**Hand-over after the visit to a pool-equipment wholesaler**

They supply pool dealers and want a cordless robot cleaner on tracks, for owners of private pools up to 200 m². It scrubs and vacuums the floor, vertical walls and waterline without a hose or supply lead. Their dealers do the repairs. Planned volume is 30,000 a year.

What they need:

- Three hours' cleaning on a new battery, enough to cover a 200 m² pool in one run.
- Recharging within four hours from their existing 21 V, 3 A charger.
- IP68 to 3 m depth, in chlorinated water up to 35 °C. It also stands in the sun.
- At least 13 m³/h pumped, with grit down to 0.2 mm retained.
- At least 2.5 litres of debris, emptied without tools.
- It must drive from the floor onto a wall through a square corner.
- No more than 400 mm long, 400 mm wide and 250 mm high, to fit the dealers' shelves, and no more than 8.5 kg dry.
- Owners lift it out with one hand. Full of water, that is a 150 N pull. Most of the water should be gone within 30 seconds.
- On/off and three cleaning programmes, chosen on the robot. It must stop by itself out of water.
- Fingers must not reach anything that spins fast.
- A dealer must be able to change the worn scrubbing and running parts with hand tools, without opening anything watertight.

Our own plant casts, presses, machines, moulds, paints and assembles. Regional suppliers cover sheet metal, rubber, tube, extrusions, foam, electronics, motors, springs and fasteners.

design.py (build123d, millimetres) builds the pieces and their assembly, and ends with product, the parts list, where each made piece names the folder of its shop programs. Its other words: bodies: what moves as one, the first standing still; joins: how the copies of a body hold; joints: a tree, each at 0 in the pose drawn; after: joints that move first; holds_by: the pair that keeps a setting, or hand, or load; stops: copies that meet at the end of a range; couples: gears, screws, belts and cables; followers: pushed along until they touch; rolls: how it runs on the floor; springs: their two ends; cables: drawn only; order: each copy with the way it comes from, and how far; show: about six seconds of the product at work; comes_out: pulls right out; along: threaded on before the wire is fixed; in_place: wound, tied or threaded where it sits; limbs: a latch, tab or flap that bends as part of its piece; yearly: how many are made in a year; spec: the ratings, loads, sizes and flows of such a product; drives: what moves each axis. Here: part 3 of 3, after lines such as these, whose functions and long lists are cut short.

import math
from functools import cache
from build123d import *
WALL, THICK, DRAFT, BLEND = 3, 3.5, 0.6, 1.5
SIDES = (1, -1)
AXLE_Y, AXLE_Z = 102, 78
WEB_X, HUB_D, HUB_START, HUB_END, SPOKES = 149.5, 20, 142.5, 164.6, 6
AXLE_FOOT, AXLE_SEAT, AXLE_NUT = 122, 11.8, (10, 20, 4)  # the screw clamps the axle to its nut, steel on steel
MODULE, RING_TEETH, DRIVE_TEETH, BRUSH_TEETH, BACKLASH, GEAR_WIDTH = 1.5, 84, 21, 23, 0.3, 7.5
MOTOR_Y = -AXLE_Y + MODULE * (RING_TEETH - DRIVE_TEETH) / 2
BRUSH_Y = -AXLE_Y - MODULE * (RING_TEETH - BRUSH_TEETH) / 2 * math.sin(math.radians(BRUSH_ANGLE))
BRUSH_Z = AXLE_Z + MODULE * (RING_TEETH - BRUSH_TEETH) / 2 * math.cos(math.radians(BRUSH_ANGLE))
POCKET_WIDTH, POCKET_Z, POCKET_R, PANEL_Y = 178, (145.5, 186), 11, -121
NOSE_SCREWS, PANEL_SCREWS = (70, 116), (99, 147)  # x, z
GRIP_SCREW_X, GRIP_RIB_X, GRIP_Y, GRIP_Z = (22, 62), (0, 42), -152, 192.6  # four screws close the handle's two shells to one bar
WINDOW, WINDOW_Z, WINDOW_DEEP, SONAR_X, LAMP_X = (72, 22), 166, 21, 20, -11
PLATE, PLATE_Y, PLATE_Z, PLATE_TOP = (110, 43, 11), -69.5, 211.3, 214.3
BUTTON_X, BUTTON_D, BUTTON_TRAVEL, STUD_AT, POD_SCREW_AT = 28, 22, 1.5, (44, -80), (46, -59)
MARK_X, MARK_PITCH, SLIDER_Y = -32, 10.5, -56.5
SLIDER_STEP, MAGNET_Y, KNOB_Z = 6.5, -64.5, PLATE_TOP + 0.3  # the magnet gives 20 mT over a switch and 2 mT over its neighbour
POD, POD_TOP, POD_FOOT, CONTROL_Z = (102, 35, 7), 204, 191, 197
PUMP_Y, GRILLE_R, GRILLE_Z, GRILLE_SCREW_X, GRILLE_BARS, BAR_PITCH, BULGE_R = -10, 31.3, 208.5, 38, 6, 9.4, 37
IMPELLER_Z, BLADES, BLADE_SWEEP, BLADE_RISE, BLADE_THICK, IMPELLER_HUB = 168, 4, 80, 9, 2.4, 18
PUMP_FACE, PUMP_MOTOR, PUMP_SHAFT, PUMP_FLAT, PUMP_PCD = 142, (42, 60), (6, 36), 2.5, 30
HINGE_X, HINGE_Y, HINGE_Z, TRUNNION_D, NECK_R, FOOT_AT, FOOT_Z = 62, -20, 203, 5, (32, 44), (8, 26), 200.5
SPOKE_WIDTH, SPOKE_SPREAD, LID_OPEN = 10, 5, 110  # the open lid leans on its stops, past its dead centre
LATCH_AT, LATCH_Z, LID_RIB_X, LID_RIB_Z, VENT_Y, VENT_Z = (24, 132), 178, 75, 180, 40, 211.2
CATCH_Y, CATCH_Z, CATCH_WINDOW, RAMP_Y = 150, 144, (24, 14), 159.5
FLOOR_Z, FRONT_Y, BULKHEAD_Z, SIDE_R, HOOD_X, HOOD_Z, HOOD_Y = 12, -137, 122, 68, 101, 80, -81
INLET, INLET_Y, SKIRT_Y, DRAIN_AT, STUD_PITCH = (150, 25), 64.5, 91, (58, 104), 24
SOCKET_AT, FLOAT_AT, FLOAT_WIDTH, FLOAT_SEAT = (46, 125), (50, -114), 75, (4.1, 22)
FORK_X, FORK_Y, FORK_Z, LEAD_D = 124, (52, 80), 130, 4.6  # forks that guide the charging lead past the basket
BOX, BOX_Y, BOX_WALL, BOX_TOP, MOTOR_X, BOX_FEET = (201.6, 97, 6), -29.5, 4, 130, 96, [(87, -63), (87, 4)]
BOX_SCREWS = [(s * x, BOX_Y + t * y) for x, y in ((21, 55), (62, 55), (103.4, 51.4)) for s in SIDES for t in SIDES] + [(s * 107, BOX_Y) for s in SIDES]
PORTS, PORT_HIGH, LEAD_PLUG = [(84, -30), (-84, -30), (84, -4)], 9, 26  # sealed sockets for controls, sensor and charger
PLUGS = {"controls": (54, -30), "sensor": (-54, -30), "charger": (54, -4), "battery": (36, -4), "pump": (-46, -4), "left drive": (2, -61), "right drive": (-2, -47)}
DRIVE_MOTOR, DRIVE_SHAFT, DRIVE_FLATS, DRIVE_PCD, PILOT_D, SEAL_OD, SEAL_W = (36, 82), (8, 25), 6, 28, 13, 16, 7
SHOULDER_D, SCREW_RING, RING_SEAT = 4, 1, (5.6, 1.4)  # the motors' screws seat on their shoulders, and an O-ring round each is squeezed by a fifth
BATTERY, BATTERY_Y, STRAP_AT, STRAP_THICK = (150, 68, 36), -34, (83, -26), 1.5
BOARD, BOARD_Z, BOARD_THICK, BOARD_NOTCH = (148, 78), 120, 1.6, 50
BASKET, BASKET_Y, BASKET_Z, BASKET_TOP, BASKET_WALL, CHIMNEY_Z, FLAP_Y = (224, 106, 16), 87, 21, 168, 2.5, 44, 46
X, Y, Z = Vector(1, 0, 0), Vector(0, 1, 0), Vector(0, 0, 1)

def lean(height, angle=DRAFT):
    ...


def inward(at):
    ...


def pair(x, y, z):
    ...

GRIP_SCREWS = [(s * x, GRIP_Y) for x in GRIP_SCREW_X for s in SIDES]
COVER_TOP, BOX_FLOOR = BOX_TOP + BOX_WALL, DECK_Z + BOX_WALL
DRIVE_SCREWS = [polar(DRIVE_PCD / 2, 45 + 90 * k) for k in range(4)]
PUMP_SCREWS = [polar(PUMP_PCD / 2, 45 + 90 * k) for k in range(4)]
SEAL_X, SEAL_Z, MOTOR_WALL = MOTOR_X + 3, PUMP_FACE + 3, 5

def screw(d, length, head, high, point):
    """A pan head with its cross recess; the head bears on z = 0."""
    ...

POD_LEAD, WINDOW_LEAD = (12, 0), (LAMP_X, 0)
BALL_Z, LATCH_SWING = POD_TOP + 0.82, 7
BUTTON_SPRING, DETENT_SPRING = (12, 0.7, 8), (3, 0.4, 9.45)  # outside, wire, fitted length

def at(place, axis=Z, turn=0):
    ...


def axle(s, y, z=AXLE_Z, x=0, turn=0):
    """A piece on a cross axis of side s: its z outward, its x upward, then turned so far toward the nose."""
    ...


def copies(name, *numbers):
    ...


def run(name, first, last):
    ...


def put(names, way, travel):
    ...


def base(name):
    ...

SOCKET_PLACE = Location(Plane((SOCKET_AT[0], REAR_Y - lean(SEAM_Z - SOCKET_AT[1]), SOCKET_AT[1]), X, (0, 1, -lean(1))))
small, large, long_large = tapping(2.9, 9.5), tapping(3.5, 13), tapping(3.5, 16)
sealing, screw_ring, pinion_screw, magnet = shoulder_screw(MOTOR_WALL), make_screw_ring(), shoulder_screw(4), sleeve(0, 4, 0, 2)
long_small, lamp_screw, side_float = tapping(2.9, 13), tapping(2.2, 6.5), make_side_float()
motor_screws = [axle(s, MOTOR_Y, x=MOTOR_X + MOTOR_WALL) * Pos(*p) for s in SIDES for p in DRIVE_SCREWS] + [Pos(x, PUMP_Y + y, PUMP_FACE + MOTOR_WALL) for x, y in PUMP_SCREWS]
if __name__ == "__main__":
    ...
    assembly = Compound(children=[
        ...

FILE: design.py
        *[at(p, Y) * long_large for p in pair(PANEL_SCREWS[0], PANEL_Y + WALL + 3.9 - lean(PANEL_SCREWS[1] - HOOD_Z - WALL, 0.5), PANEL_SCREWS[1])],  # Nose screw
        *[at((*p, GRIP_Z - WALL), -Z) * long_small for p in GRIP_SCREWS],  # Handle screw
        *[place * sealing for place in motor_screws],  # Sealing screw
        *[place * Pos(0, 0, SCREW_RING / 2 - RING_SEAT[1]) * screw_ring for place in motor_screws],  # Screw seal
        *[axle(s, MOTOR_Y, x=MOTOR_X + DRIVE_SHAFT[1] + 4) * pinion_screw for s in SIDES],  # Pinion screw
        Pos(0, PUMP_Y, PUMP_FACE + PUMP_SHAFT[1] + WALL) * screw(3, 8, 5.6, 2.4, 0.36),  # Shaft screw-1
    ])

# ---------------------------------------------------------------- product

BLUE, BLACK, SMOKED = "#4a7ba6 paint", "#1b1b1d plastic", "#0e0f12 clear plastic"
ACETAL, STAINLESS = "acetal (POM)", "stainless steel 316"
DRIVE_UNIT = "brushless planetary gear motor 36 mm, 18 V 15 W, 110 rpm, 27:1, 0.8 N m, with Hall sensors, stainless shaft with two flats"
PUMP_UNIT = "brushless motor 42 mm, 18 V 42 W, 3200 rpm, 0.1 N m, with Hall sensors, two ball bearings, stainless shaft"
POLES = {"Signal": "8 poles of 1.5 A", "Sensor": "5 poles of 3 A, B-coded", "Power": "4 poles of 4 A"}


def made(name, material, finish, **more):
    return {name: {"folder": name.lower().replace(" ", "_"), "material": material, "finish": finish, **more}}


def thread(male, d, pitch, start, end, place=(0, 0)):
    return {"male": male, "d": d, "pitch": pitch, "from": [*place, start], "to": [*place, end]}


def hinge(name, place, axis):
    return {"name": name, "type": "hinge", "on": "frame", "moves": name, "at": list(place), "axis": list(axis)}


def wheel_copies(n, name):
    return [name, f"Wheel disc-{n}", f"Hub cap-{n}", *run("Wheel bush", 2 * n - 1, 2 * n), *run("Disc screw", 3 * n - 2, 3 * n)]


WHEEL_NAMES = copies("Drive wheel", 1, 2) + copies("Idler wheel", 1, 2)
HANDS = [(1, "left", 1), (2, "right", -1)]


def side_steps(n, s):
    """Pinions, wheels, track and covers of one side."""
    out, steps = s * X, []
    steps += [put([f"Drive pinion-{n}", f"Brush pinion-{n}"], out, 70), put([f"Pinion screw-{n}", f"Brush screw-{n}"], out, 75)]
    for k in (n, n + 2):
        steps += [{"group": f"wheel {k}", "steps": [base(WHEEL_NAMES[k - 1]), put(f"Wheel bush-{2 * k - 1}", out, 15), put(f"Wheel bush-{2 * k}", -out, 15)]}, put(f"@wheel {k}", out, 40),
                  put(f"Stub axle-{k}", out, 50), put(f"Axle screw-{k}", out, 55)]
    steps += [put(f"Track-{n}", out, 45), {"group": f"flank {n}", "steps": [base(f"Side cover-{n}"), put(f"Side float-{n}", -out, 45)]}, put(f"@flank {n}", out, 55)]
    for k in (n, n + 2):
        steps += [put(f"Wheel disc-{k}", out, 20), put(run("Disc screw", 3 * k - 2, 3 * k), out, 20), put(f"Hub cap-{k}", out, 20)]
    return steps


def lead(d, *points):
    return {"d": d, "finish": "black rubber", "through": [["frame", list(place), list(way)] for place, way in points]}


def plugged(name):
    """The last run of a lead, up into its plug under the main board."""
    return [((*PLUGS[name], PLUG_Z - 8), Z), ((*PLUGS[name], PLUG_Z), Z)]

def from_port(n, name):
    """The lead from a socket in the box's cover to the main board."""
    x, y = PORTS[n]
    loop = (x - PLUGS[name][0]) / 2
    return lead(4, ((x, y, COVER_TOP - 9), -Z), ((x, y, PLUG_Z - 8), -Z), ((x - loop, y, PLUG_Z - 8 - abs(loop)), inward((x,))), *plugged(name))


def arch_to_port(n, start):
    """The last run of an outer lead: up from start and over into its plug, with slack to lift the top shell."""
    top = COVER_TOP + PORT_HIGH + LEAD_PLUG
    foot, end = Vector(*start, top + 4), Vector(*PORTS[n], top + 4)
    return [(foot, Z), ((foot + end) / 2 + Z * (end - foot).length / 2, (end - foot).normalized()), (end, -Z), (end - Z * 4, -Z)]


def motor_loop(s):
    """A drive motor's lead lies in a loop over the battery, so that the cover lifts before it is unplugged."""
    return [((s * 28, MOTOR_Y + DRIVE_MOTOR[0] / 2, AXLE_Z), Y), ((s * 28, -12, 77), Y), ((s * 43, 3, 75), s * X), ((s * 58, -12, 72), -Y), ((s * 43, -27, 70), -s * X), ((s * 22, -27, 69), -s * X)]


PLUG_Z = BOARD_Z - BOARD_THICK - 8
# Rails: pack, 18.5 V (15 to 21 V), 7 A fuse, 2.5 A mean, 5.3 A peak -> main board.
#   Charger, 21 V 3 A -> socket, 4 A fuse, switch, diode -> pack. The switch is open unless the controller reads 0 to 45 C at the pack's thermistor.
#   Motor rail, pack voltage, 6 A, behind a high-side switch that the controller opens at the button and out of water.
#   Logic rail, 3.3 V 0.3 A, from a step-down converter on pack or charger: the controller alone.
#   Sensor rail, 3.3 V 0.1 A, behind a switch: sonar, lamps, slider, electrodes, thermistor and inertial sensor. The leads that leave the box have a resettable fuse.
#   Switched off, both rails are dead and the controller sleeps; it feeds the button's sensor for 0.5 ms eight times a second. The pack then gives 0.05 mA.
# Pump motor (2.0 A in use, 2.2 A rated, limited to 2.7 A): three-phase driver U3 (8 A peak), 3 cores of 0.75 mm2, and 5 of 0.14 for its Hall sensors, which the driver feeds.
# Drive motors (0.2 A in use, 0.9 A rated, limited to 1.3 A): drivers U4 and U5, 8 cores of 0.34 mm2 each. The controller commutates all three motors from their Hall sensors, so they pull from standstill.
# Button (linear Hall sensor, 8 to 14 mT), slider (three Hall switches), water electrodes: control board to controller inputs, 8 cores of 0.14 mm2.
# Sonar (serial) and lamp: lamp board to the controller, 5 cores of 0.25 mm2. Pack: 2 cores of 1 mm2 and the thermistor's. No two plugs are alike.
CABLES = [
    lead(4, ((63, -4, BOX_FLOOR + BATTERY[2]), Z), ((77, 2, 70.5), (0.92, 0.39, 0)), ((91, 8, 85), Z), ((77, 8, 99), -X), ((52, 4, 87), (-0.92, -0.39, 0)), *plugged("battery")),
    lead(LEAD_D, ((-12, PLUGS["pump"][1], PUMP_FACE - PUMP_MOTOR[1]), -Z), ((-29, PLUGS["pump"][1], 65), -X), ((*PLUGS["pump"], 82), Z), *plugged("pump")),
    lead(4, *motor_loop(1), ((5, -44, 69), -Y), ((*PLUGS["left drive"], 86), Z), *plugged("left drive")),
    lead(4, *motor_loop(-1), ((-6, -37, 74), (0.5, -0.7, 0.5)), ((*PLUGS["right drive"], 92), Z), *plugged("right drive")),
    *[from_port(n, name) for n, name in enumerate(("controls", "sensor", "charger"))],
    lead(LEAD_D, ((POD_LEAD[0], PLATE_Y, CONTROL_Z), -Z), ((POD_LEAD[0], PLATE_Y, 173), -Z), ((30, PLATE_Y, 155), X), ((66, -64, 155), X), *arch_to_port(0, (PORTS[0][0], -62))),
    lead(LEAD_D, ((LAMP_X, PANEL_Y + 9 + BOARD_THICK, WINDOW_Z), Y), ((LAMP_X, -94, WINDOW_Z), Y), ((-32, -71, 159), (-0.93, 0.3, -0.2)), ((-66, -64, 155), -X), *arch_to_port(1, (PORTS[1][0], -62))),
    lead(LEAD_D, ((SOCKET_AT[0] + 4.5, 151, SOCKET_AT[1]), X), ((72, 154, 126), X), ((109, 139.5, 128), (0.7, -0.7, 0)), ((FORK_X, 102, FORK_Z), -Y), ((FORK_X, 46, FORK_Z), -Y),
         ((119, 21, 144), (-0.3, -0.67, 0.68)), *arch_to_port(2, (112, 10))),
    lead(1.2, ((SONAR_X - 8, PANEL_Y + 11.3, WINDOW_Z), -X), ((LAMP_X + 13, PANEL_Y + 11.3, WINDOW_Z + 4), -X)),
]
product = {
    "name": "Cordless tracked pool cleaner",
    "yearly": 30000,
    "pieces": {
        **made("Chassis", "ASA", "#2c4f73 plastic"), **made("Nose", "ABS", BLUE), **made("Handle front", "ABS", BLUE), **made("Top shell", "ABS", BLUE),
        **made("Sensor panel", "ABS", BLUE), **made("Grille", "ABS", BLUE), **made("Sensor window", "PC", SMOKED), **made("Lid", "PC", SMOKED),
        **made("Latch", ACETAL, "dark grey plastic"), **made("Hinge arm", ACETAL, BLACK), **made("Hinge keeper", STAINLESS, "stainless steel"),
        **made("Control plate", "PC", BLACK), **made("Control pod", "PC", "clear"), **made("Button", "PC", BLACK), **made("Slider knob", "ABS", BLACK), **made("Slider carrier", "ABS", BLACK),
        **made("Electrode", STAINLESS, "stainless steel"), **made("Button spring", "stainless steel 304", "stainless steel"), **made("Detent spring", "stainless steel 304", "stainless steel"),
        **made("Main board", "FR4", "green"), **made("Control board", "FR4", "green"), **made("Lamp board", "FR4", "green"),
        **made("Dry box", "PP-GF30", BLACK), **made("Box cover", "PP-GF30", BLACK), **made("Box gasket", "silicone", "red rubber"),
        **made("Battery strap", "galvanised steel DX51D", "zinc steel"), **made("Battery pad", "foam", "black foam"),
        **made("Impeller", "PP-GF30", BLACK), **made("Impeller guard", STAINLESS, "stainless steel"), **made("Duct", "ABS", BLACK),
        **made("Drive pinion", ACETAL, "white plastic"), **made("Brush pinion", ACETAL, "white plastic"), **made("Brush hanger", ACETAL, BLACK),
        **made("Brush core", "ABS", BLACK), **made("Brush sleeve", "rubber EPDM", "black rubber"), **made("Track", "rubber EPDM", "black rubber"),
        **made("Drive wheel", "PBT-GF30", BLACK), **made("Idler wheel", "PBT-GF30", BLACK), **made("Stub axle", STAINLESS, "stainless steel"),
        **made("Wheel disc", "ASA", BLACK), **made("Hub cap", "ASA", BLACK), **made("Side cover", "ASA", BLACK),
        **made("Drain flap", "silicone", "grey rubber"), **made("Inlet flap", "silicone", "grey rubber"), **made("Skirt", "silicone", "black rubber"), **made("Vent flap", "silicone", "black rubber"),
        **made("Float", "foam", "white foam"), **made("Side float", "foam", "black foam"),
        **made("Basket", "PP", BLACK), **made("Basket cover", "PP", BLACK),
        "Filter mesh": {"bought": "woven polypropylene filter mesh sleeve, 180 um, porous", "material": "PP", "finish": "dark grey fabric", "grams": 9},
        "Battery": {"bought": "lithium-ion battery pack 5S3P, 18.5 V 7.8 Ah, 144.3 Wh, with protection board and thermistor", "material": "lithium-ion cells", "finish": "blue plastic", "grams": 875},
        "Desiccant": {"bought": "self-adhesive silica gel sachet, 6 g", "material": "silica gel", "finish": "white paper", "grams": 7},
        "Drive motor": {"bought": DRIVE_UNIT, "material": "steel", "finish": "steel", "grams": 385, "threads": [thread(False, 3, 0.5, 0, -7.5, p) for p in DRIVE_SCREWS]},
        "Drive shaft": {"bought": DRIVE_UNIT, "material": STAINLESS, "finish": "stainless steel", "grams": 15, "threads": [thread(False, 3, 0.5, DRIVE_SHAFT[1], DRIVE_SHAFT[1] - 8)]},
        "Pump motor": {"bought": PUMP_UNIT, "material": "steel", "finish": "steel", "grams": 360, "threads": [thread(False, 3, 0.5, 0, -7.5, p) for p in PUMP_SCREWS]},
        "Pump shaft": {"bought": PUMP_UNIT, "material": STAINLESS, "finish": "stainless steel", "grams": 11, "threads": [thread(False, 3, 0.5, PUMP_SHAFT[1], PUMP_SHAFT[1] - 8)]},
        "Drive seal": {"bought": "rotary shaft seal 8 x 16 x 7, double lip, FKM, stainless spring", "material": "rubber FKM", "finish": "black rubber", "grams": 2.3},
        "Pump seal": {"bought": "rotary shaft seal 6 x 16 x 7, double lip, FKM, stainless spring", "material": "rubber FKM", "finish": "black rubber", "grams": 2.7},
        "Wheel bush": {"bought": "flanged plain bush 12 x 14 x 9, flange 20, plastic", "material": ACETAL, "finish": "grey plastic", "grams": 0.8},
        "Pinion bush": {"bought": "flanged plain bush 14 x 16 x 12, flange 22, plastic", "material": "HDPE", "finish": "grey plastic", "grams": 1},
        "Sonar": {"bought": "underwater ultrasonic range sensor 16 mm, 3.3 V 0.1 W, serial output, potted", "material": "epoxy", "finish": "black plastic", "grams": 6},
        **{f"{kind} socket": {"bought": f"panel socket M8, {poles}, keyed, IP68, body M12 x 1.5, with sealing ring and potted lead", "material": STAINLESS, "finish": "stainless steel", "grams": 9,
                              "threads": [thread(True, 12, 1.5, 0, -9), thread(False, 8, 1, PORT_HIGH, PORT_HIGH - 7.5)]} for kind, poles in POLES.items()},
        **{f"{kind} plug": {"bought": f"screw plug M8, {poles}, keyed, IP68, stainless shell, potted on its lead", "material": STAINLESS, "finish": "stainless steel", "grams": 10, "threads": [thread(True, 8, 1, 0, -6)]} for kind, poles in POLES.items()},
        "Panel nut": {"bought": "locknut M12 x 1.5, nylon", "material": "PA6", "finish": "black plastic", "grams": 1, "threads": [thread(False, 12, 1.5, 0, 4)]},
        "Charging socket": {"bought": "panel socket, 2 poles, 21 V 5 A, IP68, M12 x 1.5", "material": "PA6", "finish": "black plastic", "grams": 7, "threads": [thread(True, 12, 1.5, 0, -10)]},
        "Socket cap": {"bought": "rubber sealing cap for an M12 panel socket", "material": "silicone", "finish": "black rubber", "grams": 1},
        "Relief valve": {"bought": "pressure relief valve for battery boxes, M12 x 1.5, opens outward at 0.3 bar, IP68, with sealing ring", "material": "PA6", "finish": "black plastic", "grams": 3, "threads": [thread(True, 12, 1.5, 0, -9)]},
        "Pod potting": {"bought": "clear polyurethane potting resin", "material": "resin", "finish": "clear", "grams": 28},
        "Window potting": {"bought": "clear polyurethane potting resin", "material": "resin", "finish": "clear", "grams": 9},  # it also runs round the lamp board and the sonar
        "Magnet": {"bought": "MAGNET 4x2"},  # N42, coated with epoxy against the water
        "Detent ball": {"bought": "BALL 3", "material": STAINLESS},
        **{name: {"bought": f"shoulder screw M3, shoulder {SHOULDER_D} x {length}, head 7, A4, locking patch", "material": STAINLESS, "finish": "stainless steel", "grams": 1.5, "threads": [thread(True, 3, 0.5, -length, -length - 6)]}
           for name, length in (("Sealing screw", MOTOR_WALL), ("Pinion screw", 4))},
        "Screw seal": {"bought": "ORING 4x1", "material": "rubber EPDM"},
        "Axle screw": {"bought": "pan head screw M5 x 50, A4, locking patch", "material": STAINLESS, "finish": "stainless steel", "grams": 9, "threads": [thread(True, 5, 0.8, -12, -50)]},
        "Axle nut": {"bought": "flat slot nut M5, 20 x 10 x 4, A4", "material": STAINLESS, "finish": "stainless steel", "grams": 5.7, "threads": [thread(False, 5, 0.8, 0, AXLE_NUT[2])]},
        "Shaft screw": {"bought": "pan head screw M3 x 8, A4, locking patch", "material": STAINLESS, "finish": "stainless steel", "grams": 0.8, "threads": [thread(True, 3, 0.5, 0, -8)]},
        **{name: {"bought": size, "material": STAINLESS, "finish": "stainless steel"} for size, names in {
            "TAPPING 2.2x6.5": ["Lamp screw"], "TAPPING 2.9x13": ["Pod screw", "Disc screw", "Brush screw", "Latch screw", "Handle screw", "Duct screw"], "TAPPING 3.5x13": ["Cover screw", "Box screw"], "TAPPING 3.5x16": ["Shell screw", "Nose screw"],
            "TAPPING 2.9x9.5": ["Hanger screw", "Grille screw", "Hinge screw", "Strap screw", "Board screw"],
            "ISO2338 8x24": ["Brush pin"]}.items() for name in names},
    },
    "bodies": {
        "frame": ["Chassis-1"],  # the two tracks run round with their wheels, but stand on the frame as belts do
        **{f"{hand} track": wheel_copies(n, f"Drive wheel-{n}") for n, hand, s in HANDS},
        **{f"{hand} idler": wheel_copies(n + 2, f"Idler wheel-{n}") for n, hand, s in HANDS},
        **{f"{hand} pinion": [f"Drive pinion-{n}", f"Drive shaft-{n}", f"Pinion screw-{n}"] for n, hand, s in HANDS},
        **{f"{hand} brush": [f"Brush core-{n}", f"Brush sleeve-{n}", f"Brush pinion-{n}", f"Brush screw-{n}"] for n, hand, s in HANDS},  # a hexagon carries the torque, and the wheel's web shuts the pinion in
        "impeller": ["Impeller-1", "Pump shaft-1", "Shaft screw-1"],
        "lid": ["Lid-1", "Vent flap-1", "Latch-1", *run("Hinge arm", 1, 2), *run("Hinge screw", 5, 8), *run("Latch screw", 1, 2)],
        "basket": ["Basket-1", "Filter mesh-1", "Basket cover-1", "Inlet flap-1"],
        "button": ["Button-1", "Magnet-1"],
        "slider": ["Slider carrier-1", "Slider knob-1", "Magnet-2"],
        "detent": ["Detent ball-1"],
    },
    "joins": [
        ["Sensor window-1", "Sensor panel-1", "glue"], ["Sonar-1", "Sensor window-1", "glue"], ["Window potting-1", "Sensor window-1", "glue"],
        ["Control plate-1", "Top shell-1", "glue"], ["Pod potting-1", "Control pod-1", "glue"], *[[stud, other, how] for stud in run("Electrode", 1, 2) for other, how in (("Control pod-1", "glue"), ("Control board-1", "solder"))],
        ["Control pod-1", "Control plate-1", "glue"],  # keeps the resin in at the pod's two screws
        ["Magnet-1", "Button-1", "glue"], ["Magnet-2", "Slider carrier-1", "glue"], ["Slider knob-1", "Slider carrier-1", "glue"],
        *[[seal, "Dry box-1", "press"] for seal in run("Drive seal", 1, 2)], ["Pump seal-1", "Box cover-1", "press"], ["Socket cap-1", "Charging socket-1", "press"],
        *[[bush, "Chassis-1", "press"] for bush in run("Pinion bush", 1, 4)], *[[block, "Chassis-1", "press"] for block in run("Float", 1, 2)],
        *[[f"Wheel bush-{2 * k + i}", name, "press"] for k, name in enumerate(WHEEL_NAMES) for i in (1, 2)],
        *[[f"Hub cap-{n}", f"Wheel disc-{n}", "snap"] for n in (1, 2, 3, 4)], *[[f"Brush sleeve-{n}", f"Brush core-{n}", "press"] for n in (1, 2)],
        *[[name, "Chassis-1", "snap"] for name in (*run("Side cover", 1, 2), *run("Drain flap", 1, 2), "Skirt-1")], ["Brush pin-1", "Brush hanger-1", "snap"],
        ["Battery pad-1", "Battery strap-1", "glue"], ["Desiccant-1", "Battery strap-1", "glue"], *[[f"Side float-{n}", f"Side cover-{n}", "glue"] for n in (1, 2)],
        ["Filter mesh-1", "Basket-1", "weld"], ["Inlet flap-1", "Basket-1", "snap"], ["Vent flap-1", "Lid-1", "snap"], ["Basket cover-1", "Basket-1", "snap"],
    ],
    "joints": [
        *[hinge(f"{hand} {name}", (s * WEB_X, y, z), X) for n, hand, s in HANDS
          for name, y, z in (("track", -AXLE_Y, AXLE_Z), ("idler", AXLE_Y, AXLE_Z), ("pinion", MOTOR_Y, AXLE_Z), ("brush", BRUSH_Y, BRUSH_Z))],
        hinge("impeller", (0, PUMP_Y, IMPELLER_Z), Z),
        {**hinge("lid", (0, HINGE_Y, HINGE_Z), X), "range": [0, LID_OPEN], "after": {"latch": LATCH_SWING}, "holds_by": "hand"},
        {"name": "basket", "type": "slide", "on": "frame", "moves": "basket", "at": [0, BASKET_Y, BASKET_Z], "axis": [0, 0, 1], "range": [0, 140], "after": {"latch": LATCH_SWING, "lid": LID_OPEN}, "comes_out": True, "holds_by": "hand"},
        {"name": "button", "type": "slide", "on": "frame", "moves": "button", "at": [BUTTON_X, PLATE_Y, PLATE_Z], "axis": [0, 0, -1], "range": [0, BUTTON_TRAVEL]},
        {"name": "slider", "type": "slide", "on": "frame", "moves": "slider", "at": [0, SLIDER_Y, PLATE_Z], "axis": [1, 0, 0], "range": [-SLIDER_STEP, SLIDER_STEP], "holds_by": ["Detent ball-1", "Control pod-1"]},
        {"name": "detent", "type": "slide", "on": "slider", "moves": "detent", "at": [0, SLIDER_Y, BALL_Z], "axis": [0, 0, 1], "range": [0, 0.8]},
    ],
    "limbs": [{"name": "latch", "of": "Latch-1", "box": [[-45, CATCH_Y - 5, 128], [45, CATCH_Y + 5, LATCH_Z - 4]], "at": [0, CATCH_Y - 1.7, LATCH_Z - 4], "axis": [-1, 0, 0], "range": [0, LATCH_SWING]},
              {"name": "inlet flap", "of": "Inlet flap-1", "box": [[-85, 4.5, -3], [85, 40, 1]], "at": [0, FLAP_Y + 4.5, CHIMNEY_Z + 0.5], "axis": [1, 0, 0], "range": [0, 60]}],
    "stops": [{"joint": "lid", "at": LID_OPEN, "between": ["Hinge arm-1", "Top shell-1"]}, {"joint": "button", "at": BUTTON_TRAVEL, "between": ["Button-1", "Control pod-1"]},
              *[{"joint": "slider", "at": s * SLIDER_STEP, "between": ["Slider carrier-1", "Control plate-1"]} for s in SIDES]],
    "followers": [{"joint": "detent", "between": ["Detent ball-1", "Control pod-1"], "toward": -1}],
    "springs": [{"copy": "Button spring-1", "from": ["frame", [BUTTON_X, PLATE_Y, POD_TOP]], "to": ["button", [BUTTON_X, PLATE_Y, POD_TOP + BUTTON_SPRING[2]]]},
                {"copy": "Detent spring-1", "from": ["detent", [0, SLIDER_Y, BALL_Z + 1.03]], "to": ["slider", [0, SLIDER_Y, BALL_Z + 1.03 + DETENT_SPRING[2]]]}],
    "couples": [couple for n, hand, s in HANDS for couple in (
        {"follows": f"{hand} pinion", "drive": f"{hand} track", "ratio": RING_TEETH / DRIVE_TEETH, "between": [f"Drive pinion-{n}", f"Drive wheel-{n}"]},
        {"follows": f"{hand} brush", "drive": f"{hand} track", "ratio": RING_TEETH / BRUSH_TEETH, "between": [f"Brush pinion-{n}", f"Drive wheel-{n}"]},
        {"follows": f"{hand} idler", "drive": f"{hand} track", "between": [f"Idler wheel-{n}", f"Drive wheel-{n}"], "belt": f"Track-{n}"})],
    "drives": [*[{"joint": f"{hand} track", "by": [f"Drive motor-{n}", f"Drive shaft-{n}"], "rated": 2.8, "peak": 4, "speed": 165} for n, hand, s in HANDS],
               {"joint": "impeller", "by": ["Pump motor-1", "Pump shaft-1"], "rated": 0.1, "peak": 0.12, "speed": 19200}],  # a divider at each driver's limit pin sets its peak
    "rolls": {"along": [0, -1, 0], "wheels": [[f"{hand} track", f"Drive wheel-{n}"] for n, hand, s in HANDS]},  # the wheels roll on their tracks, and these on the floor
    "cables": CABLES,
    "order": [
        base("Chassis-1"), put(copies("Pinion bush", 1, 3), X, 20), put(copies("Pinion bush", 2, 4), -X, 20), put([*run("Drain flap", 1, 2), "Skirt-1"], -Z, 15),
        put("Charging socket-1", SOCKET_PLACE.z_axis.direction, 25), put("Panel nut-5", -SOCKET_PLACE.z_axis.direction, 20), put("Socket cap-1", SOCKET_PLACE.z_axis.direction, 10),
        put(run("Axle nut", 1, 4), Z, 90), put("Brush hanger-1", -Z, 80), put(run("Hanger screw", 1, 2), Z, 20),
        {"group": "brush", "steps": [base("Brush pin-1"), *[step for n, hand, s in HANDS for step in (
            {"group": f"{hand} roller", "steps": [base(f"Brush core-{n}"), put(f"Brush sleeve-{n}", -s * X, 105)]}, put(f"@{hand} roller", s * X, 20))]]},
        put("@brush", -Z, 80),
        {"group": "sensor", "steps": [base("Sensor window-1"), put("Sonar-1", Y, 25), put("Lamp board-1", Y, 20), put(run("Lamp screw", 1, 2), Y, 20),
                                      {"put": ["Window potting-1"], "in_place": "poured"}, put("Sensor panel-1", -Y, 10)]},
        put("@sensor", -Y, 30), put("Nose-1", -Y, 60), {"put": run("Nose screw", 1, 2), "path": [[0, 45, 0], [0, 0, 90]]}, put(run("Nose screw", 3, 4), Y, 20), {"put": run("Float", 1, 2), "path": [[0, 35, 0], [0, 0, 120]]},
        {"group": "drive unit", "steps": [
            base("Dry box-1"), put("Drive seal-1", X, 12), put("Drive seal-2", -X, 12), put("Battery-1", Z, 120),
            {"group": "clamp", "steps": [base("Battery strap-1"), put("Battery pad-1", -Z, 8), put("Desiccant-1", Z, 8)]}, put("@clamp", Z, 90), put(run("Strap screw", 1, 2), Z, 90),
            *[step for n, hand, s in HANDS for step in ({"put": [f"Drive motor-{n}", f"Drive shaft-{n}"], "path": [[-s * 26, 0, 0], [0, 0, 80]]},
                                                        put(run("Screw seal", 4 * n - 3, 4 * n), s * X, 15), put(run("Sealing screw", 4 * n - 3, 4 * n), s * X, 15))],
            put("Box gasket-1", Z, 10),
            {"group": "cover", "steps": [base("Box cover-1"), put("Pump seal-1", Z, 12), put(["Pump motor-1", "Pump shaft-1"], -Z, 65), put(run("Screw seal", 9, 12), Z, 15), put(run("Sealing screw", 9, 12), Z, 15),
                                         put([*[f"{kind} socket-1" for kind in POLES], "Relief valve-1"], Z, 15), put(run("Panel nut", 1, 4), -Z, 15), put("Main board-1", -Z, 45), put(run("Board screw", 1, 4), -Z, 15)]},
            put("@cover", Z, 60), put(run("Cover screw", 1, len(BOX_SCREWS)), Z, 20), put("Impeller guard-1", Z, 30), put("Impeller-1", Z, 20), put("Shaft screw-1", Z, 15), put("Duct-1", Z, 35), put(run("Duct screw", 1, 3), Z, 20)]},
        put("@drive unit", Z, 180), put(run("Box screw", 1, 4), -Z, 20), put(["Sensor plug-1", "Power plug-1"], Z, 15),
        *side_steps(1, 1), *side_steps(2, -1),
        {"group": "filter", "steps": [base("Basket-1"), put("Filter mesh-1", Z, 145), put("Inlet flap-1", Z, 135), put("Basket cover-1", Z, 20)]}, put("@filter", Z, 160),
        {"group": "top", "steps": [
            base("Top shell-1"), put("Handle front-1", -Z, 60), put(run("Handle screw", 1, 4), -Z, 50),
            {"group": "controls", "steps": [
                base("Control plate-1"), {"group": "key", "steps": [base("Button-1"), put("Magnet-1", -Z, 8)]}, put("@key", -Z, 15), put("Button spring-1", -Z, 12),
                {"group": "carrier", "steps": [base("Slider carrier-1"), put("Magnet-2", -Z, 8)]}, put("@carrier", -Z, 15), put("Slider knob-1", Z, 8), put("Detent spring-1", -Z, 15), put("Detent ball-1", -Z, 8),
                put("Control pod-1", -Z, 15), put(run("Electrode", 1, 2), Z, 25), put("Control board-1", -Z, 12), put(run("Pod screw", 1, 2), -Z, 20), {"put": ["Pod potting-1"], "in_place": "poured"}]},
            put("@controls", Z, 35), put(run("Hinge arm", 1, 2), -Z, 30), {"put": run("Hinge keeper", 1, 2), "path": [[0, -14.5, 0], [0, 0, -48]]}, put(run("Hinge screw", 1, 4), -Z, 15),
            {"group": "cover lid", "steps": [base("Lid-1"), put("Vent flap-1", Z, 12), put("Latch-1", -Z, 40), put(run("Latch screw", 1, 2), -Z, 15)]}, put("@cover lid", Z, 70), put(run("Hinge screw", 5, 8), -Z, 15)]},
        put("Signal plug-1", Z, 15),  # on the controls' lead, while the top is held above
        put("@top", Z, 90), put(run("Shell screw", 1, 4), -Z, 160), put("Grille-1", Z, 15), put(run("Grille screw", 1, 2), Z, 15),
    ],
    "show": [{"move": {"button": BUTTON_TRAVEL}, "seconds": 0.3}, {"move": {"button": 0, "slider": SLIDER_STEP}, "seconds": 0.4},
             {"move": {"impeller": 720, "inlet flap": 60}, "seconds": 0.4}, {"move": {"roll": 400, "impeller": 3600}, "seconds": 2.2, "steady": True}, {"move": {"inlet flap": 0}, "seconds": 0.2},
             {"move": {"latch": LATCH_SWING}, "seconds": 0.2}, {"move": {"lid": LID_OPEN}, "seconds": 1}, {"move": {"basket": 120}, "seconds": 1}],
    "spec": {"size": [353, 356, 216], "grams": 7500,
             "loads": [{"on": "Top shell-1", "newtons": 150, "way": [0, -1, 0], "at": [0, -144, 200]}],  # lifted by its handle, full of water
             "volts": 18.5, "watts": 46, "ip": 68, "run_hours": 3,
             "flows": [{"of": "water", "bar": 0.04, "in": [0, INLET_Y, FLOOR_Z + 2], "out": [20, PUMP_Y, GRILLE_Z + 2], "open": {"inlet flap": 60}}]},
}
